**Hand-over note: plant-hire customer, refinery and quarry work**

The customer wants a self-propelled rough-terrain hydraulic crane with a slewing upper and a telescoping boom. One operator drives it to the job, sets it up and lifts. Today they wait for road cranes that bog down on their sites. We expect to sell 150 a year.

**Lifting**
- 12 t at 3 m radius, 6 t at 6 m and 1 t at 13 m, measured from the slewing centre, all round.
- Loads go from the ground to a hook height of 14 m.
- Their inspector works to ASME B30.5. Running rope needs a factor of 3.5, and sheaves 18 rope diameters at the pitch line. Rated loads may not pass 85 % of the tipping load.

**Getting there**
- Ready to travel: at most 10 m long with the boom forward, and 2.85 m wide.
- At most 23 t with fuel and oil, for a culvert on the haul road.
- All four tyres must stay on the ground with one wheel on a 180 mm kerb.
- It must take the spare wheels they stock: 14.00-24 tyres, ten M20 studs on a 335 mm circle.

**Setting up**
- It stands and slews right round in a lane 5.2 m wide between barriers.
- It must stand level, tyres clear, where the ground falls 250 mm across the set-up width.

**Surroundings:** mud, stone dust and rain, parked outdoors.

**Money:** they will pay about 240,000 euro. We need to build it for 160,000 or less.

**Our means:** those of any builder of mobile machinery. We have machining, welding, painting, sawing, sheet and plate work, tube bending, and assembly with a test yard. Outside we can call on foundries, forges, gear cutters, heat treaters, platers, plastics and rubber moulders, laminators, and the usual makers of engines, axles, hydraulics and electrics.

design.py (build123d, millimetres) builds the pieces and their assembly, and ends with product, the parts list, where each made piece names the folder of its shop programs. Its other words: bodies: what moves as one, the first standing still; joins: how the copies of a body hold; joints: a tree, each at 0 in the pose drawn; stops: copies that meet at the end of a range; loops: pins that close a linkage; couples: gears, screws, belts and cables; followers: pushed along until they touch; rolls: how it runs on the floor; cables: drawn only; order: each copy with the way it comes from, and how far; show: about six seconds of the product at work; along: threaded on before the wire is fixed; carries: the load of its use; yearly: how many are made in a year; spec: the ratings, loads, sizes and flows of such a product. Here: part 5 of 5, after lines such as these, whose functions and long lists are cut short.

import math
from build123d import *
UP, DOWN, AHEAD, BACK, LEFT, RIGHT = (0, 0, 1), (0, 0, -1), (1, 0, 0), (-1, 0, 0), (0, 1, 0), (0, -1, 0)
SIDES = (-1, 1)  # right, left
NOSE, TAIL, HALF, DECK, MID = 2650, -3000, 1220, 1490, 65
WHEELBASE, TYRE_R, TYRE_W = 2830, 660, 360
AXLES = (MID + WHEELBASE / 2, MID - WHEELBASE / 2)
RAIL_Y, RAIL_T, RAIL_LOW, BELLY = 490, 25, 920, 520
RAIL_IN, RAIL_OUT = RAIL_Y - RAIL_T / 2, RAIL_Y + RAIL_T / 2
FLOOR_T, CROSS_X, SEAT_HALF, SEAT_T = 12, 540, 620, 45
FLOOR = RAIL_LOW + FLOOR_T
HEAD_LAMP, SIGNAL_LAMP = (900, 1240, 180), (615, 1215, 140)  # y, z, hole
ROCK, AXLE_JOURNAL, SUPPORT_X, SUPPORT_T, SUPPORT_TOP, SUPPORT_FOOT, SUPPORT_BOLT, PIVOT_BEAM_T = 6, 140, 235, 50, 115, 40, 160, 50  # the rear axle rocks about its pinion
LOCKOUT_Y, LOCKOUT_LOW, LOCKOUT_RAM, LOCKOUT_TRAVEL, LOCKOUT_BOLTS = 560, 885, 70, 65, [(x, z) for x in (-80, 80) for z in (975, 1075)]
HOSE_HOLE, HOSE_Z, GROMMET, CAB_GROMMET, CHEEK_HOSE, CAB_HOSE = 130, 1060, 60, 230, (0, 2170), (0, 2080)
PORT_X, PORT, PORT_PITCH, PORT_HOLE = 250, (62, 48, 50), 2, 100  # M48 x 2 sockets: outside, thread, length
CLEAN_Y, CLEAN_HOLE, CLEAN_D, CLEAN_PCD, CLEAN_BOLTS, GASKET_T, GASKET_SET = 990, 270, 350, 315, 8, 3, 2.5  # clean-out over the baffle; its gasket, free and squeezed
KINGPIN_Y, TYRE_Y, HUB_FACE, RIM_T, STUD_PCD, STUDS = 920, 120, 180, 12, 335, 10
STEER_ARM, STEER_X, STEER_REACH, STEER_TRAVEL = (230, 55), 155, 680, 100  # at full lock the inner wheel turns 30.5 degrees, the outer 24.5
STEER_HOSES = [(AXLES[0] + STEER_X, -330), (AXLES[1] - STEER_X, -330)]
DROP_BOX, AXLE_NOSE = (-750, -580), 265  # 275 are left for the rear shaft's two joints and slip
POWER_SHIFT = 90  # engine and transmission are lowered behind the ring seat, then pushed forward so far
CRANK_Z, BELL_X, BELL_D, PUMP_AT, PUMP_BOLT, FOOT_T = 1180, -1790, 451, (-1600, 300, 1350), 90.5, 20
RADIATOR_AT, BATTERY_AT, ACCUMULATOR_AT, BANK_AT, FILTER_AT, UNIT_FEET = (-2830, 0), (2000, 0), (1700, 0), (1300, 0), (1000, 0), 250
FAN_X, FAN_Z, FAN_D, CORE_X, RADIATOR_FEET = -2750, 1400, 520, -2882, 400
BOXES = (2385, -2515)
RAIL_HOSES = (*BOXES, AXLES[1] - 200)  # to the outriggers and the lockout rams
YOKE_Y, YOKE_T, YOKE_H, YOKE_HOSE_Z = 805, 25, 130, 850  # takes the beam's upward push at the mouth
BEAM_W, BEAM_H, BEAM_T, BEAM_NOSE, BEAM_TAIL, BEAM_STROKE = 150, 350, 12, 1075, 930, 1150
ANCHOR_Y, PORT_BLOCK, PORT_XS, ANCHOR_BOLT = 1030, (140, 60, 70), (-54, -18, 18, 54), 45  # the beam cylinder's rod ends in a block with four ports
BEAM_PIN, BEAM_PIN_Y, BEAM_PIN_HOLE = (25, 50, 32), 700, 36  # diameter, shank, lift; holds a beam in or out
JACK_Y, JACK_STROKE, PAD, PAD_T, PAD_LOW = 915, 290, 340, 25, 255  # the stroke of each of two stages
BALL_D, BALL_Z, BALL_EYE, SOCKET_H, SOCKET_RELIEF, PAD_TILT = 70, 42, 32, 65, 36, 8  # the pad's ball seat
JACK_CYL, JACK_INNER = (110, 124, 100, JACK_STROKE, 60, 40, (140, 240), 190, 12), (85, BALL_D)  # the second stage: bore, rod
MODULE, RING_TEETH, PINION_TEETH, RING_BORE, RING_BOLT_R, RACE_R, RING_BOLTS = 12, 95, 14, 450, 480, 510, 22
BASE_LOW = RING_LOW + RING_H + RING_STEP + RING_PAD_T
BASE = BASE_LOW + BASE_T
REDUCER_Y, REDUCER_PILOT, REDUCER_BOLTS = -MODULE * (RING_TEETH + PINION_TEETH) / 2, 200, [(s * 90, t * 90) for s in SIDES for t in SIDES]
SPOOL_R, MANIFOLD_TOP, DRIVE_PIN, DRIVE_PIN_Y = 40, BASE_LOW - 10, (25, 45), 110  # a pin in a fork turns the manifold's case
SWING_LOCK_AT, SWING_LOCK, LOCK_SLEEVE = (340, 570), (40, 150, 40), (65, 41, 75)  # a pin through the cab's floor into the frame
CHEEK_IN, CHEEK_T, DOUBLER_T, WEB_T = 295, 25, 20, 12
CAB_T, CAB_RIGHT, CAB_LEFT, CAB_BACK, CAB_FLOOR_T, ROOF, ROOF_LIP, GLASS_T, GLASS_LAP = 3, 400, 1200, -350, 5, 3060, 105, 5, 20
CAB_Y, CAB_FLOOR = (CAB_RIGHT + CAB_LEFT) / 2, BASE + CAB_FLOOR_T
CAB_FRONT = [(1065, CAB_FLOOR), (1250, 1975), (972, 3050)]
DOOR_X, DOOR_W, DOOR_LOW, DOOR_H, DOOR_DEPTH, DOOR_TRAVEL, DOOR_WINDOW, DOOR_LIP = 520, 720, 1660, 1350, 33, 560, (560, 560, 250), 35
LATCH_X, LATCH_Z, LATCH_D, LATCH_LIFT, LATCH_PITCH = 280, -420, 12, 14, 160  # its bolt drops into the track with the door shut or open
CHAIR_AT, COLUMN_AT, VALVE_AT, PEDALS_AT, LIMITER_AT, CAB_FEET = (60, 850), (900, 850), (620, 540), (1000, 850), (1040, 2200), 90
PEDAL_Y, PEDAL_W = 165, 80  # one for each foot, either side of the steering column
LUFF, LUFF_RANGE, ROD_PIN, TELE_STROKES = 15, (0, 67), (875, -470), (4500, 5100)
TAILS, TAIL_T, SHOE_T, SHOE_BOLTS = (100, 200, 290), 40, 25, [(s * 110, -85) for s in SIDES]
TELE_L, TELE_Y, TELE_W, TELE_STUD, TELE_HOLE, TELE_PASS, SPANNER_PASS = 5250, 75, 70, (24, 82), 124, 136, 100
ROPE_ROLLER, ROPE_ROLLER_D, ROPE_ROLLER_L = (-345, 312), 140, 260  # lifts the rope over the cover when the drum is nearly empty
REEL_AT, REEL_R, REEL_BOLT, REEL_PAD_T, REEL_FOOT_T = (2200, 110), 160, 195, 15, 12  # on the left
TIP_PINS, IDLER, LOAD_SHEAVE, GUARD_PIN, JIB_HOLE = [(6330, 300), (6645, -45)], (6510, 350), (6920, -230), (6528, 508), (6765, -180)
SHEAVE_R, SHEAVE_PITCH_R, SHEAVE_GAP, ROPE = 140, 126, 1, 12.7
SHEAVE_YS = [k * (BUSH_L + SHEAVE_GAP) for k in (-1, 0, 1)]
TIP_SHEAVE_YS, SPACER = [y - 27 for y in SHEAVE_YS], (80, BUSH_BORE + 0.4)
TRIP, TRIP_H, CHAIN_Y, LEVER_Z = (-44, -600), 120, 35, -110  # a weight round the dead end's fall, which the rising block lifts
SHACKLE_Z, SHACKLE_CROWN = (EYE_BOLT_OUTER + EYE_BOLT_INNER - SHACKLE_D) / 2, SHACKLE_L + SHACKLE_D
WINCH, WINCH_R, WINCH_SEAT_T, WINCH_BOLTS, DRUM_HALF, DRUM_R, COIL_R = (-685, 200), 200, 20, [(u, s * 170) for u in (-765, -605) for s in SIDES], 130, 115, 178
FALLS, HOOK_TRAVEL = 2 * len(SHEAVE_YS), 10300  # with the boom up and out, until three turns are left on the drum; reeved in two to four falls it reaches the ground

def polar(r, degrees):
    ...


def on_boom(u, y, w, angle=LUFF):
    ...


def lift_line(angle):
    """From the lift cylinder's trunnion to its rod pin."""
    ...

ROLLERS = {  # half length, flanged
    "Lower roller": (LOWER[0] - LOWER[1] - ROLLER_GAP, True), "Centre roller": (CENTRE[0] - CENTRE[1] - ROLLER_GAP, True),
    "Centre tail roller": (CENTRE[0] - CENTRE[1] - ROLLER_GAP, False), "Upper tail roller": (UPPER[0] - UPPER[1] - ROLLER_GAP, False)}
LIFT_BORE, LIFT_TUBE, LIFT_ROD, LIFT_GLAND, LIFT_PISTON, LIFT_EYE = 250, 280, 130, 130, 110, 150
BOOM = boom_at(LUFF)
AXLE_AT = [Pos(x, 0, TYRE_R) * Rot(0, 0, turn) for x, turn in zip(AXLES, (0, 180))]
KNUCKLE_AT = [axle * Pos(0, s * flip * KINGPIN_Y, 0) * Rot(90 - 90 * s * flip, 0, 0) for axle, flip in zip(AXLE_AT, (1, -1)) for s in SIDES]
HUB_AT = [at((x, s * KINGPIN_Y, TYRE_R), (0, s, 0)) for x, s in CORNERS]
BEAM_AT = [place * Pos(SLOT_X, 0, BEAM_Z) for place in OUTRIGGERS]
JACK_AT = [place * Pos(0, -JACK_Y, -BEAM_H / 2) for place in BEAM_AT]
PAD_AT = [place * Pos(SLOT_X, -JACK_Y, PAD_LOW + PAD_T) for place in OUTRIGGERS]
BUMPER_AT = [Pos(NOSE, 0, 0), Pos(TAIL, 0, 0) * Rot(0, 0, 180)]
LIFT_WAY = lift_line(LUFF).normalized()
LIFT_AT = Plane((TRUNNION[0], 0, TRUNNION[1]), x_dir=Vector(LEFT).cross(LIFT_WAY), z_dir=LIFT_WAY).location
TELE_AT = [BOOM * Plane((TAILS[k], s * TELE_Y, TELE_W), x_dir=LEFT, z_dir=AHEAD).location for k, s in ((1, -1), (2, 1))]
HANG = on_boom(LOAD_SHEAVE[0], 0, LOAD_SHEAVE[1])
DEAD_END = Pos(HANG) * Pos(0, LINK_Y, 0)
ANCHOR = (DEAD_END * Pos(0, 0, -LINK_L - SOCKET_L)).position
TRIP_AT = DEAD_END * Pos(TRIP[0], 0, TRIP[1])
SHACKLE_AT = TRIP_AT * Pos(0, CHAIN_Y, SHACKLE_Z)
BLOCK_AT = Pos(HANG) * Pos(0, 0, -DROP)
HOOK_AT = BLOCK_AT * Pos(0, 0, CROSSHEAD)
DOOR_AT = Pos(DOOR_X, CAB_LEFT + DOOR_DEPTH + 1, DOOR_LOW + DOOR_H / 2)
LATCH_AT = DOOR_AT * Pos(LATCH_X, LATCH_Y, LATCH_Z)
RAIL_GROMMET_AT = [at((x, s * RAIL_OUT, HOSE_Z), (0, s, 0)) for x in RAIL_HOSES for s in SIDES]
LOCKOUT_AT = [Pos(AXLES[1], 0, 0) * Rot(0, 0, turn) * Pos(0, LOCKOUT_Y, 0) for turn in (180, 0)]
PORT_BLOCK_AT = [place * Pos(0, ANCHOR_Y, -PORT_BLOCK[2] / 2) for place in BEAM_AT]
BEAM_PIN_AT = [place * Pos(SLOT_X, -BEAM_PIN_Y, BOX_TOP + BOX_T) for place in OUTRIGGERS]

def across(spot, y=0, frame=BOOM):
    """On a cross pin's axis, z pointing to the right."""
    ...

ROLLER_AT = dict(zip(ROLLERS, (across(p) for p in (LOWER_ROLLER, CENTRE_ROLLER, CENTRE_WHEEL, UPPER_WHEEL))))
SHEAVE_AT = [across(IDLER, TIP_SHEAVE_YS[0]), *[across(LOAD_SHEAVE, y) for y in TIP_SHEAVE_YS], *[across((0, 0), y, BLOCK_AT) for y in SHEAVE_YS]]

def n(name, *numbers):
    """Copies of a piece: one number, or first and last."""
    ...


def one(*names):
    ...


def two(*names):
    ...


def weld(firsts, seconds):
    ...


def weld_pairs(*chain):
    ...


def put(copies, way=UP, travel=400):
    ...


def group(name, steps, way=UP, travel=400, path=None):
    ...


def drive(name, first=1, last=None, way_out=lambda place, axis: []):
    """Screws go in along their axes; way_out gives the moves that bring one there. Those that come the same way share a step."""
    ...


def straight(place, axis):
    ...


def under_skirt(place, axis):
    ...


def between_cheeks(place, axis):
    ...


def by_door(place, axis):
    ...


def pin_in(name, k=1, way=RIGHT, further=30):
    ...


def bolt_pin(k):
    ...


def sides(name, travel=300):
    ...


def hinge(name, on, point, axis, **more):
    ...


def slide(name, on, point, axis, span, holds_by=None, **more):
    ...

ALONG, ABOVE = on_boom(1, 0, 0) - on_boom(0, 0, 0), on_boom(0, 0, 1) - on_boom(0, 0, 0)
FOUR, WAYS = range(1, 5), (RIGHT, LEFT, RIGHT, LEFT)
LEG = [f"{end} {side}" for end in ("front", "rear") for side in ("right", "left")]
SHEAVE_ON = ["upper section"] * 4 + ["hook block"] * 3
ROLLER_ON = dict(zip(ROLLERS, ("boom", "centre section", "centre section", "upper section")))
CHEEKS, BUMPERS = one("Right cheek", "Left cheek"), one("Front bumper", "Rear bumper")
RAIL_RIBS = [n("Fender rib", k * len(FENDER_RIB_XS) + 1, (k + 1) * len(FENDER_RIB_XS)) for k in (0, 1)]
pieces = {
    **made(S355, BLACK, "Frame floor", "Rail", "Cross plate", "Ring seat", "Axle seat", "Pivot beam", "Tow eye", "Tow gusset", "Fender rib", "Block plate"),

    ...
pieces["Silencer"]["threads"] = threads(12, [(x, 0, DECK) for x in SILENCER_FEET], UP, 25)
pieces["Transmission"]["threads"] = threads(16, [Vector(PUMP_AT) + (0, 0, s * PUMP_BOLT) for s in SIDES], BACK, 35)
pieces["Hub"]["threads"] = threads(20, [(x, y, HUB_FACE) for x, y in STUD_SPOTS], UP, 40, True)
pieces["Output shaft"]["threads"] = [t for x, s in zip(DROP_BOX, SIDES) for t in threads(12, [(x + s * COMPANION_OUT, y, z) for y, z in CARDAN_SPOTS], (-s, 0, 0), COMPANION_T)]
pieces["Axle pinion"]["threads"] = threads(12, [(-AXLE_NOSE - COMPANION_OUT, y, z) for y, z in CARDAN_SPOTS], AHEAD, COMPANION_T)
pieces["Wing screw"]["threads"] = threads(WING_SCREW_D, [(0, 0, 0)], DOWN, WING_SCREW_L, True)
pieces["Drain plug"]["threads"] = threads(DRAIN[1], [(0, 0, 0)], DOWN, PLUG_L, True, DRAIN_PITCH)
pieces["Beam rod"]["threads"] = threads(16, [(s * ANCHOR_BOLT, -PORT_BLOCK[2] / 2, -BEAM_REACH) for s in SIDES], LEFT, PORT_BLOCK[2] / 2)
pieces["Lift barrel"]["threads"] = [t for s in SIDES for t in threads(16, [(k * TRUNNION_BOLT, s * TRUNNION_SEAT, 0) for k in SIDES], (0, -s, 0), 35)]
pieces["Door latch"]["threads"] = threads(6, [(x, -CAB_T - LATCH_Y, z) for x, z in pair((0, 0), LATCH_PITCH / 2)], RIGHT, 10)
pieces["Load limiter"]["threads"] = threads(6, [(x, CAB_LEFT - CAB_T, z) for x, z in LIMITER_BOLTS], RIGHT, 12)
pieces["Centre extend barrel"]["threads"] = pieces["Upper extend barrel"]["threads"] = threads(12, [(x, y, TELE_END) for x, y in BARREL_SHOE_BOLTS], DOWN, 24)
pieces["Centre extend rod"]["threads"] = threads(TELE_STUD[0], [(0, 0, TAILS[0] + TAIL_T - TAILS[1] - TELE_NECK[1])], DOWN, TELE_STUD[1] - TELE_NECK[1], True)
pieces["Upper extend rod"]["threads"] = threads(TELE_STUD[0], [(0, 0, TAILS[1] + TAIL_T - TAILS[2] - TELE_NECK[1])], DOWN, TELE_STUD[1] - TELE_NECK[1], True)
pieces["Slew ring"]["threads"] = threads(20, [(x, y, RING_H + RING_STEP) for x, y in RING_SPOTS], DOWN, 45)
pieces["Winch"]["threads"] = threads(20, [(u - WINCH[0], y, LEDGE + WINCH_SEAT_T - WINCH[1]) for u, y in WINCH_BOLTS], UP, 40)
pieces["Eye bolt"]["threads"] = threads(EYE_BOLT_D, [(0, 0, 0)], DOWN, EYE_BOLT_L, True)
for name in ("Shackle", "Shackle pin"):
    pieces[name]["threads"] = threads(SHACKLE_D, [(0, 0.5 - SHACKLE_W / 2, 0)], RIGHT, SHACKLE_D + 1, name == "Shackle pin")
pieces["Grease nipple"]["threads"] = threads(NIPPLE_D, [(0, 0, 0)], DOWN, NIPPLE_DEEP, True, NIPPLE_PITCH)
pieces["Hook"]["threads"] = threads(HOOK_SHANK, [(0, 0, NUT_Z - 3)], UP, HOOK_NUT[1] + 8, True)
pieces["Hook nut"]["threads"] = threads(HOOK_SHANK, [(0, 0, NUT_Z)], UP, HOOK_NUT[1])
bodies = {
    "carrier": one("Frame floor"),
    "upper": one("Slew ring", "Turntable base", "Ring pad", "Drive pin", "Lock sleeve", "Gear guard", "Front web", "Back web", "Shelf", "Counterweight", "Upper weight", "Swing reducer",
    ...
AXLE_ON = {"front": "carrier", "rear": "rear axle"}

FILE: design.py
SWING_LOCK_OUT, BEAM_PIN_OUT = SWING_LOCK[2], BEAM_PIN[2]


def luffed(angle):
    """The lift rod's travel to this boom angle, and the dead end's swing as it keeps hanging."""
    return {"lift rod": lift_line(angle).length - lift_line(LUFF).length, "dead end": angle - LUFF}

joints = [
    hinge("upper", "carrier", (0, 0, BASE_LOW), UP, holds_by=one("Swing reducer", "Swing pinion"), after={"swing lock": SWING_LOCK_OUT}),
    hinge("pinion", "upper", (0, REDUCER_Y, BASE), UP),
    hinge("manifold case", "carrier", (0, 0, MANIFOLD_TOP), UP),
    slide("swing lock", "upper", (*SWING_LOCK_AT, CAB_FLOOR), UP, (0, SWING_LOCK_OUT), "hand"),
    slide("door", "upper", DOOR_AT.position, BACK, (0, DOOR_TRAVEL), one("Latch bolt", "Door track"), after={"latch": LATCH_LIFT}),
    slide("latch", "door", LATCH_AT.position, UP, (0, LATCH_LIFT), "hand"),
    hinge("boom", "upper", BOOM.position, RIGHT),
    hinge("lift barrel", "upper", LIFT_AT.position, RIGHT),
    slide("lift rod", "lift barrel", LIFT_AT.position, LIFT_WAY, [luffed(angle)["lift rod"] for angle in LUFF_RANGE], one("Lift barrel", "Lift rod")),
    slide("centre section", "boom", TELE_AT[0].position, ALONG, (0, TELE_STROKES[0]), one("Centre extend barrel", "Centre extend rod")),
    slide("upper section", "centre section", TELE_AT[1].position, ALONG, (0, TELE_STROKES[1]), one("Upper extend barrel", "Upper extend rod")),
    hinge("drum", "boom", across(WINCH).position, LEFT, holds_by=one("Winch", "Drum")),
    hinge("rope roller", "boom", across(ROPE_ROLLER).position, LEFT),
    hinge("dead end", "upper section", DEAD_END.position, LEFT, slack=True),
    # Extending the boom draws the block up by a sixth of the stroke, until it lifts the trip weight and the limiter stops the oil. That is not drawn
    {"name": "hook block", "type": "cord", "on": "dead end", "moves": "hook block", "at": list(ANCHOR), "axis": list(DOWN), "range": [0, HOOK_TRAVEL],
     "after": {**luffed(LUFF_RANGE[1]), "centre section": TELE_STROKES[0], "upper section": TELE_STROKES[1]}},
    hinge("crosshead", "hook block", HOOK_AT.position, LEFT, slack=True),
    hinge("hook", "crosshead", HOOK_AT.position, UP),
    *[hinge(name.lower(), ROLLER_ON[name], ROLLER_AT[name].position, LEFT) for name in ROLLERS],
    *[hinge(f"sheave {k + 1}", SHEAVE_ON[k], place.position, LEFT) for k, place in enumerate(SHEAVE_AT)],
    hinge("drive line", "carrier", (DROP_BOX[1], 0, TYRE_R), AHEAD), hinge("pump drive", "carrier", PUMP_AT, AHEAD),
    hinge("rear axle", "carrier", AXLE_AT[1].position, AHEAD, range=[-ROCK, ROCK], holds_by="load"),  # free for driving; the rams lock it for lifting
    *[slide(f"{side} lockout", "carrier", (place * Pos(0, 0, LOCKOUT_LOW)).position, UP, (-LOCKOUT_TRAVEL, LOCKOUT_TRAVEL)) for side, place in zip(("right", "left"), LOCKOUT_AT)],
    *[slide(f"{end} steering", on, (AXLE_AT[k] * Pos(STEER_X, 0, 0)).position, LEFT, (-STEER_TRAVEL, STEER_TRAVEL), [f"Axle-{k + 1}", f"Steering rod-{k + 1}"])
      for k, (end, on) in enumerate(AXLE_ON.items())]]
loops = [{"between": ["lift rod", "boom"], "at": list(across(ROD_PIN).position), "axis": list(LEFT)},
         {"between": ["manifold case", "upper"], "type": "slot", "along": list(LEFT), "axis": list(UP), "at": [0, DRIVE_PIN_Y, MANIFOLD_TOP - 10]}]
joins = [
    *weld(two("Rail"), one("Frame floor", "Ring seat") + BUMPERS + two("Cross plate", "Pivot beam", "Box top") + n("Box face", 1, 4)), *weld(one("Frame floor", "Ring seat"), two("Cross plate")),
    *weld(["Rail-1"], RAIL_RIBS[0]), *weld(["Rail-2"], RAIL_RIBS[1]), *weld(one("Front bumper"), one("Tow eye", "Tow gusset")), *weld(one("Frame floor"), one("Tow gusset") + two("Pivot beam")),
    *weld_pairs("Axle seat", "Rail"), *weld_pairs("Tank back", "Tank shell", "Tank face", "Tank lid", "Tank back", "Tank baffle", "Tank shell", "Tank lid"), *weld_pairs("Tank shell", "Drain socket"),
    *weld(["Tank back-1"], n("Tank port", 1, 2)), *weld(["Tank back-2"], n("Tank port", 3, 4)), *weld(["Tank face-2"], two("Step") + one("Stirrup")),
    *weld_pairs("Box bottom", "Box divider", "Box top"), *weld(one("Hood"), one("Right hood side", "Left hood side")), *weld(one("Silencer"), one("Exhaust pipe")),
    *weld(one("Right hood side"), ["Hood handle-1"]), *weld(one("Left hood side"), ["Hood handle-2"]),
    *weld(CHEEKS, one("Turntable base", "Front web", "Back web", "Shelf")), *[[cheek, f"{name}-{k + 1}", "weld"] for k, cheek in enumerate(CHEEKS) for name in ("Cheek doubler", "Trunnion boss")],
    *weld(one("Turntable base"), one("Gear guard", "Ring pad", "Drive pin", "Lock sleeve")), *weld(one("Cab right wall", "Cab left wall"), one("Cab floor", "Cab back", "Cab front", "Cab roof")),
    *weld(one("Cab back"), one("Cab floor", "Cab roof")), *weld(one("Cab floor"), one("Swing lock case")),
    *weld(one("Cab left wall") + two("Grab rail"), two("Door track")), *weld(one("Door"), one("Door handle")),
    *[join for s, floor in (("Lower", "Lower bottom"), ("Centre", "Centre sill"), ("Upper", "Upper sill")) for join in (
        *weld(two(f"{s} side"), one(f"{s} top", f"{s} bottom")), *weld(two(f"{s} side end"), one(f"{s} top", floor, f"{s} tail")), *weld_pairs(f"{s} side", f"{s} side end"))],
    *weld(one("Centre sill"), one("Centre bottom") + two("Centre side")), *weld(one("Upper bottom"), one("Upper sill") + two("Upper side end")),
    *[join for k in FOUR for s in [("Centre", "Upper")[k > 2]] for join in weld([f"Track bar-{k}"], [f"{s} bottom-1", f"{s} side-{2 - k % 2}"])],
    *weld_pairs("Heel plate", "Lower side end"), *weld(["Lower side-2"], one("Reel pad")), *weld(["Cheek doubler-1"], ["Pin collar-1"]), *weld(["Heel plate-2"], ["Pin collar-2"]),
    *weld_pairs("Wedge", "Lower side", "Heel plate", "Foot boss"), *weld_pairs("Lower side", "Lower collar"), *weld_pairs("Centre side", "Centre collar"),
    *weld_pairs("Upper side", "Tip bracket"), *weld_pairs("Tip plate", "Tip doubler"), *weld(two("Tip plate"), one("Tip web")), *weld(two("Heel plate"), one("Winch seat")),
    # Panes lie on a bead of polyurethane, which is not drawn
    *[[f"{pane}-1", f"{wall}-1", "glue"] for pane, wall in (("Side pane", "Cab right wall"), ("Windscreen", "Cab front"), ("Back pane", "Cab back"), ("Skylight", "Cab roof"), ("Door pane", "Door"))],
    *[[f"{name} boss-{k}", f"{name} bush-{k}", "press"] for name in ("Foot", "Trunnion") for k in (1, 2)],
    *[[lamp, BUMPERS[0], "snap"] for lamp in two("Head lamp", "Signal lamp")], *[[lamp, BUMPERS[1], "snap"] for lamp in two("Tail lamp") + n("Signal lamp", 3, 4)],
    *[[grommet, "Frame floor-1", "snap"] for grommet in two("Floor grommet")], ["Cheek grommet-1", CHEEKS[0], "snap"], ["Cab grommet-1", CHEEKS[1], "snap"],
    *[[f"Rail grommet-{k + 1}", f"Rail-{k % 2 + 1}", "snap"] for k in range(len(RAIL_GROMMET_AT))],
    *[[f"Filler cap-{k}", f"Tank lid-{k}", "snap"] for k in (1, 2)], ["Rope-1", "Drum-1", "linked"], ["Lock pin-1", "Hook nut-1", "press"], ["Lock pin-1", "Hook-1", "press"],
    *[[bodies[name.lower()][0], bush, "press"] for name in ROLLERS for bush in bodies[name.lower()][1:3]], *[[f"Sheave-{k}", f"Sheave bush-{k}", "press"] for k in range(1, 8)]]
stops = [{"joint": "door", "at": 0, "between": ["Door glide-2", "Door stop-2"]}, {"joint": "door", "at": DOOR_TRAVEL, "between": ["Door glide-1", "Door stop-1"]},
         *[{"joint": "rear axle", "at": s * ROCK, "between": ["Axle-2", rail]} for s, rail in zip(SIDES, two("Rail"))],
         *[{"joint": "lift rod", "at": luffed(angle)["lift rod"], "between": one("Lift rod", "Lift barrel")} for angle in LUFF_RANGE]]
for k, leg in zip(FOUR, LEG):
    box, end = (k + 1) // 2, leg.split()[0]
    bodies[f"{leg} beam"] = [f"{name}-{k}" for name in ("Beam", "Beam tail", "Beam cover", "Beam barrel", "Jack barrel")] + n("Beam cylinder screw", 2 * k - 1, 2 * k) + n("Jack screw", 2 * k - 1, 2 * k)
    bodies |= {f"{leg} {body}": [f"{name}-{k}"] for body, name in (("pin", "Beam pin"), ("sleeve", "Jack sleeve"), ("jack", "Jack rod"), ("knuckle", "Knuckle"), ("track rod", "Track rod"))}
    bodies[f"{leg} pad"] = [f"{name}-{k}" for name in ("Pad", "Pad socket", "Pad pin", "Circlip 20")]
    bodies[f"{leg} wheel"] = [f"Hub-{k}", f"Rim-{k}", f"Tyre-{k}"] + n("Wheel nut", STUDS * (k - 1) + 1, STUDS * k)
    joints += [slide(f"{leg} pin", "carrier", BEAM_PIN_AT[k - 1].position, UP, (0, BEAM_PIN_OUT), "hand"),
               slide(f"{leg} beam", "carrier", BEAM_AT[k - 1].position, WAYS[k - 1], (0, BEAM_STROKE), [f"Beam barrel-{k}", f"Beam rod-{k}"], after={f"{leg} pin": BEAM_PIN_OUT}),
               slide(f"{leg} sleeve", f"{leg} beam", JACK_AT[k - 1].position, DOWN, (0, JACK_STROKE), [f"Jack barrel-{k}", f"Jack sleeve-{k}"]),
               slide(f"{leg} jack", f"{leg} sleeve", JACK_AT[k - 1].position, DOWN, (0, JACK_STROKE), [f"Jack sleeve-{k}", f"Jack rod-{k}"]),  # the last 325 mm lift and level the crane
               {**hinge(f"{leg} pad", f"{leg} jack", PAD_AT[k - 1].position + (0, 0, BALL_Z), UP), "type": "ball", "range": [-PAD_TILT, PAD_TILT], "slack": True, "after": {f"{leg} sleeve": 100}},
               hinge(f"{leg} knuckle", AXLE_ON[end], HUB_AT[k - 1].position, UP), hinge(f"{leg} wheel", f"{leg} knuckle", HUB_AT[k - 1].position, LEFT),
               hinge(f"{leg} track rod", f"{end} steering", (KNUCKLE_AT[k - 1] * Pos(STEER_X, STEER_REACH - KINGPIN_Y)).position, UP)]
    loops += [{"between": [f"{leg} track rod", f"{leg} knuckle"], "axis": list(UP), "at": list((KNUCKLE_AT[k - 1] * Pos(*STEER_ARM)).position)}]
    joins += [*weld([f"Box face-{k}"], [f"Box bottom-{box}", f"Box top-{box}", f"Box anchor-{k}"]), *weld([f"Box anchor-{k}"], [f"Box divider-{box}"]),
              *weld([f"Beam-{k}"], [f"Beam tail-{k}", f"Beam cover-{k}"]), *weld([f"Pad-{k}"], [f"Pad socket-{k}"]), *weld([f"Wear bar-{k}"], [f"Box bottom-{box}"]),
              *weld([f"Box yoke-{k}"], [f"Box top-{box}", *n("Box face", 2 * box - 1, 2 * box)]), *weld([f"Beam pin case-{k}"], [f"Box top-{box}"]),
              [f"Yoke grommet-{k}", f"Box yoke-{k}", "snap"]]


def outrigger_box(b):
    return group(f"box {b}", [put(f"Box bottom-{b}"), put(n("Wear bar", 2 * b - 1, 2 * b)), put(f"Box divider-{b}"), put(f"Box anchor-{2 * b - 1}", AHEAD), put(f"Box anchor-{2 * b}", BACK),
                              put(f"Box face-{2 * b - 1}", AHEAD), put(f"Box face-{2 * b}", BACK), put(f"Box top-{b}"), put(n("Box yoke", 2 * b - 1, 2 * b)),
                              *[put([f"Beam pin case-{k}", f"Beam pin-{k}"]) for k in (2 * b - 1, 2 * b)]], DOWN, 600)


def outrigger(k):
    """Its locking bolt is held up while it slides in."""
    out, back = WAYS[k - 1], WAYS[k % 2]
    built, way_in = group(f"beam {k}", [put(f"Beam-{k}"), put(f"Beam tail-{k}", back), put(f"Beam cover-{k}", out), put([f"Beam barrel-{k}", f"Beam rod-{k}"], back, 1400),
                                        *drive("Beam cylinder screw", 2 * k - 1, 2 * k), put([f"Jack barrel-{k}", f"Jack sleeve-{k}", f"Jack rod-{k}"], DOWN, 600),
                                        *drive("Jack screw", 2 * k - 1, 2 * k)], out, 2300)
    return [built, {**way_in, "aside": {f"Beam pin-{k}": [0, 0, BEAM_PIN_OUT]}}, *drive("Anchor screw", 2 * k - 1, 2 * k, straight)]


def tank(k, *steps):
    out, back = WAYS[k - 1], WAYS[k % 2]
    return group(f"tank {k}", [put(f"Tank back-{k}"), put(n("Tank port", 2 * k - 1, 2 * k), back), put(f"Tank shell-{k}", out), put(f"Tank baffle-{k}"), put(f"Drain socket-{k}", DOWN),
                               put(f"Tank face-{k}", out), put(f"Tank lid-{k}"), *steps, put(f"Drain plug-{k}", DOWN, 40), put(f"Tank gasket-{k}"), put(f"Tank cover-{k}"),
                               *drive("Tank cover screw", CLEAN_BOLTS * (k - 1) + 1, CLEAN_BOLTS * k), put(f"Filler cap-{k}")], out, 800)


def axle(b, *more):
    return put([f"Axle-{b}", f"Axle pinion-{b}", f"Steering rod-{b}", *[copy for name in ("Track rod", "Knuckle", "Hub") for copy in n(name, 2 * b - 1, 2 * b)], *more], DOWN, 600)


def roller(name, way):
    k = 2 * list(ROLLERS).index(name)
    return [*group(name.lower(), [put(one(name)), put(f"Roller bush-{k + 1}", RIGHT, 60), put(f"Roller bush-{k + 2}", LEFT, 60)], way, 300),
            put(n("Roller shim", k + 1, k + 2), way, 300), *pin_in(name.replace("tail roller", "tail") + " pin")]


def sheave(k, way):
    return group(f"sheave {k}", [put(f"Sheave-{k}"), put(f"Sheave bush-{k}", RIGHT, 60)], way, 500)


def section(name, *outer):
    return [put(f"{name} bottom-1"), *sides(f"{name} side"), *sides(f"{name} side end"), put(f"{name} tail-1", -ALONG, 700), put(f"{name} top-1", ABOVE), *[step for piece in outer for step in sides(piece)]]


def barrel_shoe(k):
    """Through the upper section's mouth, before the tip is on."""
    return [put(f"Barrel shoe-{k}", ALONG, 1300), put(n("Shoe washer", 2 * k + 3, 2 * k + 4), ALONG, 1300), *drive("Shoe screw", 2 * k + 3, 2 * k + 4, lambda place, axis: [axis * 1300])]


def through_door(name, spot):
    return {"put": one(name), "path": [[0, 0, 130], [DOOR_X + 25 - spot[0], 0, 0], [0, 1000, 0]]}


upper_section = [put("Upper sill-1"), *section("Upper", "Tip bracket"), put(n("Track bar", 3, 4), -ABOVE), put(one("Upper extend barrel", "Upper extend rod"), -ALONG, 5600),
                 *drive("Extend cylinder screw", 3, 4), *barrel_shoe(2), put("Upper shoe-1", -ALONG), put(n("Shoe washer", 3, 4), -ALONG), *drive("Shoe screw", 3, 4), *roller("Upper tail roller", ABOVE)]
centre_section = [put("Centre sill-1"), *section("Centre", "Centre collar"), put(two("Track bar"), -ABOVE), *group("upper section", upper_section, ALONG, 6500),
                  put("Extend washer-2", -ALONG, 60), put("Extend nut-2", -ALONG, 60), *roller("Centre roller", -ABOVE),
                  put(one("Centre extend barrel", "Centre extend rod"), -ALONG, 5600), *drive("Extend cylinder screw", 1, 2), *barrel_shoe(1),
                  put("Centre shoe-1", -ALONG), put(two("Shoe washer"), -ALONG), *drive("Shoe screw", 1, 2), *roller("Centre tail roller", ABOVE)]
dead_end = [put("Anchor link-1"), put("Limit switch-1", LEFT), *drive("Switch screw"), put("Wedge socket-1", DOWN), *pin_in("Socket pin")]
tip = [put("Tip web-1"), *sides("Tip plate"), *sides("Tip doubler"), *[step for k in FOUR for step in sheave(k, ALONG)], put(two("Short spacer") + one("Long spacer", "Link spacer"), ALONG),
       *group("dead end", dead_end, DOWN), *pin_in("Idler pin"), *pin_in("Sheave pin"), *pin_in("Guard pin")]
boom = [*section("Lower", "Heel plate", "Foot boss", "Wedge", "Lower collar"), put("Winch seat-1", ABOVE), put(["Reel pad-1", "Pin collar-2"], LEFT), *sides("Foot bush", 100), put(n("Grease nipple", 3, 4), ABOVE, 30),
        put(two("Guide block"), ALONG, 6200), put(n("Guide washer", 1, 2), RIGHT), put(n("Guide washer", 3, 4), LEFT), *drive("Guide screw"),
        *group("centre section", centre_section, ALONG, 6500), put("Extend washer-1", -ALONG, 60), put("Extend nut-1", -ALONG, 60), *roller("Lower roller", -ABOVE),
        put("Boom cover-1", ABOVE), *drive("Boom cover screw"), put(one("Rope roller") + two("Roller spacer"), -ALONG), *pin_in("Rope roller pin"),
        *group("tip", tip, ALONG, 800), *pin_in("Tip pin", 1), *pin_in("Tip pin", 2), put(one("Winch", "Drum"), ABOVE, 500), *drive("Winch screw"), put("Cable reel-1", LEFT), *drive("Reel screw")]
cab = [put("Cab floor-1"), put(one("Swing lock case", "Swing lock")), put("Cab back-1"), put("Cab front-1", AHEAD), put("Cab right wall-1", RIGHT), put("Cab left wall-1", LEFT), put("Cab roof-1"), put(two("Door track"), LEFT),
       put(two("Grab rail"), LEFT), {"put": ["Load limiter-1"], "path": [[0, -50, 0], [DOOR_X - LIMITER_AT[0], 0, 0], [0, 400, 0]]},
       *drive("Limiter screw"), put("Side pane-1", RIGHT), put("Windscreen-1", AHEAD), put("Back pane-1", BACK), put("Skylight-1")]
hook_block = [put("Block plate-2"), put(two("Block tube") + one("Crosshead"), RIGHT), put("Block plate-1", RIGHT), *drive("Block screw"), put(two("Block nut"), LEFT, 40),
              put("Hook-1", DOWN), put(one("Bearing seat", "Bearing washer"), UP, 90), put("Hook nut-1", UP, 60), put("Lock pin-1", AHEAD, 200),
              *[step for k in (5, 6, 7) for step in sheave(k, UP)], *pin_in("Block pin")]
power_unit = [put("Engine-1"), put(one("Transmission", "Output shaft", "Pump drive"), AHEAD), put(one("Pump", "Pump shaft"), AHEAD), *drive("Pump screw")]
turntable = [put("Turntable base-1"), put(one("Gear guard", "Ring pad", "Lock sleeve", "Drive pin"), DOWN), put(CHEEKS), put("Back web-1", BACK, 700), put("Front web-1", AHEAD, 1000),
             put("Shelf-1", BACK, 700), *sides("Cheek doubler"), put("Pin collar-1", RIGHT), *sides("Trunnion boss", 100), *sides("Trunnion bush", 100)]
order = [
    put("Frame floor-1"), put(two("Cross plate")), *sides("Rail"), put("Ring seat-1"), put(two("Axle seat", "Pivot beam"), DOWN), *outrigger_box(1), *outrigger_box(2),
    put("Tow gusset-1"), put("Front bumper-1", AHEAD), put("Rear bumper-1", BACK), put("Tow eye-1", AHEAD), put(RAIL_RIBS[0], RIGHT), put(RAIL_RIBS[1], LEFT),
    *[put(f"Rail grommet-{k + 1}", WAYS[k % 2], 60) for k in range(len(RAIL_GROMMET_AT))], *[put(f"Yoke grommet-{k}", WAYS[k % 2], 60) for k in FOUR], put(two("Floor grommet"), UP, 60),
    put(one("Slew gear", "Slew ring")), *drive("Gear screw"), *group("power unit", power_unit, path=[[0, 0, 10], [-POWER_SHIFT, 0, 0], [0, 0, 1200]]), {"put": ["Radiator-1"], "path": [[-25, 0, 0], [0, 0, 950]]},
    put(one("Battery", "Brake accumulators", "Outrigger valve", "Return filter"), UP, 700), put(one("Manifold spool", "Manifold case"), UP, 800), *drive("Floor screw", way_out=straight),
    axle(1), *drive("Axle screw", way_out=straight), axle(2, *two("Axle support")), *drive("Support screw", way_out=straight), put(one("Front shaft", "Rear shaft"), DOWN),
    *drive("Shaft screw", way_out=lambda place, axis: [(0, 5 * place.Y, 0)]), *[put([f"Lockout barrel-{k}", f"Lockout ram-{k}"], WAYS[k - 1], 150) for k in (1, 2)], *drive("Lockout screw"),
    *tank(1), *tank(2, put(two("Step") + one("Stirrup"), LEFT)), *drive("Tank screw"),
    *[{"put": one(f"Front {side} fender", f"Rear {side} fender"), "path": [[0, 8 * s, 0], [0, 0, 400]]} for side, s in zip(("right", "left"), SIDES)], *drive("Fender screw", way_out=under_skirt),
    put(two("Head lamp", "Signal lamp"), AHEAD, 100), put(two("Tail lamp") + n("Signal lamp", 3, 4), BACK, 100), put(one("Front deck", "Rear deck")), put(two("Deck hatch")), put(n("Wing screw", 1, 4), UP, 40),
    *group("exhaust", [put("Silencer-1"), put("Exhaust pipe-1", AHEAD)], RIGHT, 700), *drive("Silencer screw", way_out=under_skirt),
    *group("hood", [put("Hood-1"), put("Right hood side-1", RIGHT), put("Left hood side-1", LEFT), *sides("Hood handle")]), *drive("Deck screw"), put("Hood panel-1", LEFT), put(n("Wing screw", 5, 6), LEFT, 40),
    *[step for k in FOUR for step in outrigger(k)],
    *[step for k in FOUR for step in (*group(f"pad {k}", [put(f"Pad-{k}"), put(f"Pad socket-{k}")], DOWN, 150), *pin_in("Pad pin", k, AHEAD if k < 3 else BACK, 800))],
    *[step for k in FOUR for step in (put([f"Rim-{k}", f"Tyre-{k}"], WAYS[k - 1], 500), put(n("Wheel nut", STUDS * (k - 1) + 1, STUDS * k), WAYS[k - 1], 200))],
    *group("turntable", turntable), *drive("Ring screw", way_out=between_cheeks), put(one("Swing reducer", "Swing pinion")),

    *drive("Reducer screw", way_out=lambda place, axis: [(2 * place.X, 0, 0), (0, 0, 700)]), *group("weight", [put("Counterweight-1"), put("Upper weight-1")], BACK, 1000), *drive("Weight screw"),
    put(one("Lift barrel", "Lift rod"), LIFT_WAY, 2100), *sides("Trunnion pin", 190), *drive("Trunnion screw"), *sides("Grease nipple", 30), put("Cheek grommet-1", LEFT, 60),
    *group("boom", boom, UP, 1000), put("Foot pin-1", RIGHT, 760), *bolt_pin(1), put("Rod pin-1", LEFT, 570), *bolt_pin(2),
    *group("cab", cab), *drive("Cab screw", way_out=by_door), put("Cab grommet-1", LEFT, 140), through_door("Pedals", PEDALS_AT), *drive("Fitting screw", 1, 2, by_door),
    through_door("Operator seat", CHAIR_AT), through_door("Control valve", VALVE_AT), through_door("Steering column", COLUMN_AT), *drive("Fitting screw", 3, way_out=by_door),
    *group("door", [put("Door-1"), put("Door handle-1", LEFT), put(two("Door glide"), DOWN), *drive("Door screw", 5)], BACK, 1400),
    *drive("Door stop", way_out=lambda place, axis: [(0, 0, 30), (0, 400, 0)]), put(two("Stop nut"), DOWN, 40), put("Inner handle-1", RIGHT, 60),
    {"put": one("Door latch", "Latch bolt"), "path": [[0, 0, 45], [0, -100, 0], [-LATCH_X, 0, 0], [0, 0, 650], [0, 400, 0]]}, *drive("Door screw", 1, 4), put("Door pane-1", LEFT),
    {"put": ["Rope-1"], "in_place": "wound"}, *group("trip weight", [put("Trip weight-1"), put("Eye bolt-1", UP, 40), put("Shackle-1", UP, 40), put("Shackle pin-1", LEFT, 40)], DOWN),
    *group("hook block", hook_block, DOWN)]


def cable(d, finish, *points):
    return {"d": d, "finish": finish, "through": [[body, list(point), list(way)] for body, point, way in points]}


def fall(body, centre, x, y, way):
    return body, Vector(centre) + (x, y, 0), way


def hoses(count, d, *points):
    """A bundle of hoses or leads. Points are on the carrier, unless they name their body."""
    spread = 0.55 * d / math.sin(math.pi / count) * (count > 1)
    points = [p if len(p) == 3 else ("carrier", *p) for p in points]
    return [cable(d, "black rubber", *[(body, Plane(point, z_dir=way).from_local_coords(polar(spread, 360 * k / count)), way) for body, point, way in points]) for k in range(count)]


def from_cab(start, place, *points):
    """From the back of the control valve or steering column, at its own place in the cab's grommet."""
    x, z = CAB_HOSE[0] + place[0], CAB_HOSE[1] + place[1]
    return ("upper", start, BACK), ("upper", (x + 120, CAB_RIGHT + 100, z), (-1, 0, 0.5)), ("upper", (x, CAB_RIGHT + 10, z), RIGHT), ("upper", (x, CHEEK_IN - 15, z), RIGHT), *points


def to_manifold(x, y):
    return ("upper", (x, y, BASE + 150), DOWN), ("manifold case", (x, y, MANIFOLD_TOP), DOWN)


def from_limiter(y, place, *points):
    """Down the cab's front wall and round the pedals."""
    x, z = LIMITER_AT[0], CAB_FLOOR + 80
    return (("upper", (x + y, CAB_LEFT - 30, LIMITER_AT[1] - 60), DOWN), *[("upper", (x + 25, v, z + y), RIGHT) for v in (CAB_LEFT - 100, CAB_RIGHT + 120)],
            *from_cab((VALVE_AT[0] + 260, CAB_RIGHT + 35, z + y), place, *points))


def on_front(y, height, way=RIGHT):
    """On the cab's leaning front wall, ahead of the pedals."""
    (x0, z0), (x1, z1), _ = CAB_FRONT
    return "upper", (x0 - 30 + height * (x1 - x0) / (z1 - z0), y, z0 + height), way


def round_feet(start, height, place, *points):
    """From the front of the steering column or brake valve, along the front wall and behind the control valve, clear of the driver's feet."""
    y, z = CAB_RIGHT + 45, CAB_FLOOR + height
    return (("upper", start, AHEAD), on_front(Vector(start).Y - 90, height), on_front(y + 90, height), ("upper", (PEDALS_AT[0], y, z), BACK), *from_cab((VALVE_AT[0] - 150, y, z), place, *points))


def spool(way, z):
    return Vector(way) * SPOOL_R + (0, 0, z), way


def window(end, y, z, way=None):
    """Through a cross plate, under the lift cylinder's sweep; away from the manifold, unless the way is given."""
    return (end * CROSS_X, y, z), way or (end, 0, 0)


R, BLOCK = SHEAVE_PITCH_R, BLOCK_AT.position
reeving = [("dead end", ANCHOR, DOWN), ("dead end", TRIP_AT.position - (0, 0, TRIP_H / 2), DOWN)]
for y, top_y in zip(SHEAVE_YS[::-1], TIP_SHEAVE_YS[::-1]):  # six falls
    reeving += [fall("hook block", BLOCK, -R, y, DOWN), ("hook block", BLOCK + (0, y, -R), AHEAD), fall("hook block", BLOCK, R, y, UP), fall("upper section", HANG, R, top_y, UP)]
    if y > SHEAVE_YS[0]:
        reeving += [("upper section", HANG + (0, top_y, R), BACK), fall("upper section", HANG, -R, top_y, DOWN)]
LEAD = (SHEAVE_AT[0].position - SHEAVE_AT[1].position).normalized()
reeving += [("upper section", SHEAVE_AT[k].position + Vector(LEFT).cross(LEAD) * R, LEAD) for k in (1, 0)]
reeving += [("upper section", SHEAVE_AT[0].position + ABOVE * R, -ALONG),
            *[("boom", on_boom(u, TIP_SHEAVE_YS[0], w + r), -ALONG) for (u, w), r in ((ROPE_ROLLER, (ROPE_ROLLER_D + ROPE) / 2), (WINCH, COIL_R))]]
PUMP_END, BANK, FILTER, PORT_Y = Vector(PUMP_AT) + (260, 0, 0), Vector(*BANK_AT, FLOOR + 90), Vector(*FILTER_AT, FLOOR + 130), RAIL_OUT - PORT[2]
VALVE, COLUMN, BATTERY = Vector(VALVE_AT[0] - 130, VALVE_AT[1], CAB_FLOOR), Vector(COLUMN_AT[0] + 50, COLUMN_AT[1], CAB_FLOOR), Vector(BATTERY_AT[0] - 140, 0, FLOOR + 180)
TO_WINCH = ("upper", (-750, 120, 2400), BACK), ("upper", (-1550, 120, 2400), BACK), ("upper", (-1900, 400, 2600), UP)
# Hose ends, adapters, clips and plugs are left out
cables = [  # rope, hoses and two-core leads
    cable(ROPE, "blackened steel", *reeving),
    cable(6, "zinc steel", ("dead end", (DEAD_END * Pos(TRIP[0], CHAIN_Y, LEVER_Z)).position, DOWN), ("dead end", SHACKLE_AT.position + (0, 0, SHACKLE_CROWN), DOWN)),
    # Oil: left tank, pump, manifold (the second pump by the outrigger valve); back by the filter
    *hoses(1, 50, ((MID - PORT_X, PORT_Y, HOSE_Z), RIGHT), window(-1, 320, 1110), (PUMP_END + (0, 35, 0), BACK)),
    *hoses(1, 25, spool(LEFT, 1000), window(-1, 240, 1070), (PUMP_END + (0, -30, -20), BACK)),
    *hoses(1, 25, (PUMP_END + (0, -30, 30), AHEAD), window(-1, 190, 1110, AHEAD), window(1, 190, 1110), (BANK + (-80, 160, 0), AHEAD)),
    *hoses(1, 25, spool(AHEAD, 1060), window(1, -130, 1060), (BANK + (-80, -130, 0), AHEAD)),
    *hoses(1, 36, spool(AHEAD, 1000), window(1, -30, 1060), (FILTER + (-80, -30, 0), AHEAD)),
    *hoses(1, 25, (BANK + (-80, 0, 0), BACK), (FILTER + (80, 0, 0), BACK)),
    *hoses(1, 50, (FILTER + (-80, 40, 0), BACK), window(1, 80, 1060, BACK), ((MID + PORT_X, PORT_Y, HOSE_Z), LEFT)),
    # Fuel and its return, coolant, converter oil
    *[line for s in SIDES for line in (
        *hoses(1, 14, ((MID + s * PORT_X, -PORT_Y, HOSE_Z), LEFT), window(-1, -340, 1110 + 20 * s), ((-1700, -340, 1280 + 20 * s), BACK), ((-1950, -210, 1300 + 20 * s), LEFT)),
        *hoses(1, 45, ((-2600, 0, 1370 + 350 * s), BACK), ((CORE_X, 0, 1370 + 350 * s), BACK)))],
    *hoses(2, 20, ((-1400, 200, 1100), LEFT), ((-1800, 300, 1100), BACK), ((CORE_X, 300, 1050), BACK)),
    # Steering, left and right, and the brakes of each axle
    *[line for (x, y), end, axle_on in zip(STEER_HOSES, (1, -1), AXLE_ON.values()) for line in hoses(
        3, 14, spool(RIGHT, 1020 + 25 * end), window(end, -280, HOSE_Z), ((x - end * 150, y, HOSE_Z), (end, 0, 0)),
        ((x, y, FLOOR + 10), DOWN), ((x, y, RAIL_LOW - 15), DOWN), (axle_on, (x, -150, TYRE_R + 50), DOWN))],
    # Brake accumulators: charged from the valve bank, and led to the pedal; the lockout rams. Clipped in the cross plates' windows, well under the lift cylinder's tail
    *hoses(1, 14, (BANK + (80, 0, 0), AHEAD), ((ACCUMULATOR_AT[0] - 125, 0, FLOOR + 85), AHEAD)),
    *hoses(2, 12, spool(AHEAD, 1032), window(1, 20, 1105), ((FILTER.X, 130, 1160), AHEAD), ((ACCUMULATOR_AT[0] - 65, 100, FLOOR + 145), DOWN)),
    *[line for s in SIDES for line in hoses(
        1, 16, (BANK + (0, s * 210, 30), (0, s, 0)), ((BANK.X - 200, s * 360, 1160), BACK), window(1, s * 285, 1095, BACK), window(-1, s * 285, 1095), ((RAIL_HOSES[2] + 200, s * 400, 1150), BACK),
        *[((RAIL_HOSES[2], s * y, HOSE_Z), (0, s, 0)) for y in (RAIL_IN - 15, RAIL_OUT + 10)], ((AXLES[1] - 50, s * LOCKOUT_Y, 1025), AHEAD))],
    # Cab: the manifold's eleven lines, steering supply, swing, lift, both extend cylinders, winch
    *hoses(3, 20, *from_cab(VALVE + (0, -25, 60), (0, -50), *to_manifold(0, 22))),
    *hoses(4, 12, *round_feet(COLUMN + (0, -30, 135), 135, (45, -25), *to_manifold(20, -20))),
    *hoses(4, 12, *round_feet((PEDALS_AT[0], PEDALS_AT[1] + PEDAL_Y, CAB_FLOOR + 45), 45, (85, 0), *to_manifold(-40, 15))),
    *hoses(2, 14, ("upper", VALVE + (260, 0, 205), AHEAD), *[on_front(y, 205, LEFT) for y in (VALVE.Y + 80, COLUMN.Y - 50)], ("upper", COLUMN + (0, 30, 135), BACK)),
    *hoses(2, 18, *from_cab(VALVE + (0, 25, 60), (45, 25), ("upper", (CHEEK_HOSE[0], 15 - CHEEK_IN, CHEEK_HOSE[1]), RIGHT), ("upper", (CHEEK_HOSE[0], -CHEEK_IN - 40, CHEEK_HOSE[1]), RIGHT),
                           ("upper", (0, REDUCER_Y + 30, BASE + 560), (0, -1, -0.6)))),
    *hoses(2, 20, *from_cab(VALVE + (0, -25, 130), (-45, -25), ("lift barrel", (LIFT_AT * Pos(50, 160, 275)).position, BACK))),
    *hoses(4, 14, *from_cab(VALVE + (0, 25, 130), (0, 50), ("upper", (-750, 200, 2450), (-1, 0, 0.5)), ("boom", on_boom(TAILS[0] + TAIL_T - TELE_STUD[1], -TELE_Y, TELE_W), ALONG))),
    *hoses(2, 12, *[("centre section", on_boom(TAILS[1] - u, y, TELE_W), LEFT) for u, y in ((14, -10), (24, TELE_Y - 18))]),
    *hoses(2, 20, *from_cab(VALVE + (0, 0, 200), (-45, 25), *TO_WINCH, ("boom", on_boom(WINCH[0], 400, WINCH[1] - 85), ABOVE))),
    # Current: battery to starter, and by the collector ring to the switch panel, which feeds valves, engine, transmission and lamps
    *hoses(2, 14, (BATTERY + (0, -150, 0), BACK), window(1, -200, 1110, BACK), window(-1, -200, 1110), ((-1500, -260, 1110), BACK), ((-1950, -210, 1100), LEFT)),
    *hoses(2, 8, spool(AHEAD, 1120), window(1, 130, 1130), ((BANK.X, 120, BATTERY.Z), AHEAD), (BATTERY + (0, 120, 0), AHEAD)),
    *hoses(1, 22, *round_feet(COLUMN + (0, 0, 175), 175, (0, 0), *to_manifold(-22, -18))),
    *hoses(1, 8, *[("upper", COLUMN + (-10, y, 45), LEFT) for y in (PEDAL_W / 2 - PEDAL_Y, -55)]),
    # Load limiter: fed by the switch panel; it reads the hoist limit switch, reel, lift cylinder and winch, and holds the cut-out solenoids open
    *hoses(1, 8, ("upper", (LIMITER_AT[0] - 40, CAB_LEFT - 30, LIMITER_AT[1] - 60), DOWN), *[on_front(y, 135) for y in (CAB_LEFT - 100, COLUMN.Y + 110)], ("upper", COLUMN + (0, 30, 90), BACK)),
    *hoses(1, 8, *from_limiter(30, (0, 0))[:4], ("upper", VALVE + (260, -30, 60), BACK)),
    *hoses(1, 8, *from_limiter(15, (-75, -55), ("lift barrel", (LIFT_AT * Pos(50, 160, 225)).position, BACK))),
    *hoses(1, 8, *from_limiter(0, (-75, 55), *TO_WINCH, ("boom", on_boom(WINCH[0], 440, WINCH[1] - 85), ABOVE))),
    *hoses(1, 8, *from_limiter(-15, (-85, 0), ("upper", (-650, 270, 2550), (-0.5, 0, 1)), ("boom", on_boom(400, 270, -300), ALONG), ("boom", on_boom(REEL_AT[0] - REEL_R, 270, REEL_AT[1]), ALONG))),
    *hoses(1, 8, ("boom", on_boom(REEL_AT[0], 280, REEL_AT[1] - REEL_R), ALONG), ("upper section", on_boom(LOAD_SHEAVE[0] - 300, 280, REEL_AT[1] - REEL_R), ALONG),
           ("dead end", (DEAD_END * Pos(-120, 150, -200)).position, RIGHT), ("dead end", (DEAD_END * Pos(-30, CHAIN_Y, -135)).position, AHEAD)),
    *hoses(1, 14, spool(AHEAD, 1095), window(1, -110, 1130), (BANK + (0, -110, 60), DOWN)),
    *hoses(1, 12, spool(BACK, 1100), window(-1, 0, 1100), ((DROP_BOX[1], 0, 1100), BACK)),
    *hoses(1, 12, spool(BACK, 1060), window(-1, -230, 1080), ((-1500, -260, 1160), BACK), ((-1950, -210, 1180), LEFT))]
for k, place in enumerate(BEAM_AT):
    x, end, s = BOXES[k // 2], (1, -1)[k // 2], -WAYS[k][1]  # s: the side of its anchor
    rail = [((x, s * y, HOSE_Z), (0, s, 0)) for y in (RAIL_IN - 15, RAIL_OUT + 10)]
    yoke = [((place.position.X, s * y, YOKE_HOSE_Z), (0, s, 0)) for y in (YOKE_Y - 25, YOKE_Y + 25)]
    run = [((BANK.X - 200, s * 400, 1000), BACK), window(1, s * 265, 1120, BACK), window(-1, s * 265, 1120), ((-1000, s * 440, 1100), BACK)] if end < 0 else []
    lines = hoses(4, 12, (BANK + (end * 40, s * 210, 0), (0, s, 0)), *run, ((x - end * 200, s * 380, HOSE_Z), (end, 0, 0)), *rail, *yoke, ((place.position.X, s * (ANCHOR_Y - 60), 790), (0, s, -1)))
    for line, port in zip(lines, PORT_XS):  # two for the beam, two for its jack
        line["through"].append(["carrier", list((PORT_BLOCK_AT[k] * Pos(port, 0, PORT_BLOCK[2])).position), list(DOWN)])
    cables += lines
    cables += hoses(2, 12, *[(f"{LEG[k]} beam", point.position, WAYS[k]) for point in (place * Pos(0, -310, 0), place * Pos(0, JACK_CYL[1] / 2 - JACK_Y, 0))])
    for (y, z, _), dz in ((HEAD_LAMP, 19), (SIGNAL_LAMP, -19)):
        cables += hoses(1, 8, spool((0, s, 0), 1090 + dz / 2), window(end, s * 225, 1045 + dz / 2), *[((u, s * 420, HOSE_Z + dz), (end, 0, 0)) for u in (end * 1000, x - end * 200)],
                        *[(Vector(point) + (0, 0, dz), way) for point, way in rail], ((BUMPER_AT[k // 2] * Pos(-70, end * s * y, z)).position, (end, 0, 0)))

# What the limiter allows on fully spread outriggers, all round: radius, kg. Each is under 75 % of the load that tips the crane over
# its side, with the worst length of boom, and asks 175 bar or less of the lift cylinder. Between two radii the longer one counts.
LOAD_CHART = {3000: 13600, 4000: 11500, 5000: 9000, 6000: 7000, 8000: 4500, 10000: 3000, 12000: 2100, 15000: 1300}
GRAVITY, PRESSURE, TYRE_RATING = 9.81, 19, 40000  # N/kg; N/mm2; N on the hook, on tyres, over the front, as drawn
FLAT_MOMENT = round(GRAVITY * LOAD_CHART[6000] * LOAD_SHEAVE[0])  # N mm with the boom flat and closed, where the lift cylinder's arm is shortest
TANK_BAR = 0.1  # the tanks breathe through their caps

product = {
    "name": "Rough-terrain hydraulic crane", "yearly": 150, "pieces": pieces, "bodies": bodies, "joins": joins, "joints": joints, "stops": stops, "loops": loops, "cables": cables,
    "couples": [{"follows": "pinion", "drive": "upper", "ratio": RING_TEETH / PINION_TEETH, "between": one("Swing pinion", "Slew gear")},
                {"follows": "hook block", "drive": "drum", "ratio": math.radians(COIL_R) / FALLS, "drum": "Drum-1"}],
    "followers": [{"joint": f"{side} lockout", "between": [ram, "Axle-2"], "toward": -1} for side, ram in zip(("right", "left"), two("Lockout ram"))],
    "rolls": {"along": list(AHEAD), "wheels": [[f"{leg} wheel", f"Tyre-{k}"] for k, leg in zip(FOUR, LEG)]},
    "order": order,
    "show": [{"move": {"swing lock": SWING_LOCK_OUT, **{f"{leg} pin": BEAM_PIN_OUT for leg in LEG}}, "seconds": 0.3}, {"move": {f"{leg} beam": BEAM_STROKE for leg in LEG}, "seconds": 1},
             {"move": {**{f"{leg} pin": 0 for leg in LEG}, **{f"{leg} sleeve": PAD_LOW for leg in LEG}}, "seconds": 0.6},
             {"move": luffed(50), "seconds": 1.2}, {"move": {"centre section": 1500, "upper section": 1500, "drum": 1000}, "seconds": 1.2},
             {"move": {"upper": -50}, "seconds": 1.2}, {"move": {"drum": 4500}, "seconds": 1.4}],
    "carries": [{"on": ["Hook-1"], "newtons": TYRE_RATING}],
    "spec": {"size": [None, 2575, None], "grams": 19.9e6, "volts": 12,
             "loads": [{"on": "Hook-1", "newtons": round(GRAVITY * max(LOAD_CHART.values())), "way": list(DOWN)}, *[{"in": cover, "bar": TANK_BAR} for cover in two("Tank cover")]],
             "flows": [{"of": fluid, "bar": TANK_BAR, "in": [MID + s * PORT_X, s * RAIL_OUT, HOSE_Z], "out": [MID - s * PORT_X, s * RAIL_OUT, HOSE_Z], "bore": 40}
                       for fluid, s in zip(("diesel", "oil"), SIDES)],  # through the tanks; the rest runs in hoses and bought units
             "work": [{"drive": "lift rod", "by": "fluid", "out": "boom", "travel": LUFF_RANGE[1], "newtons": FLAT_MOMENT, "rated": round(PRESSURE * math.pi * LIFT_BORE**2 / 4)}]}}
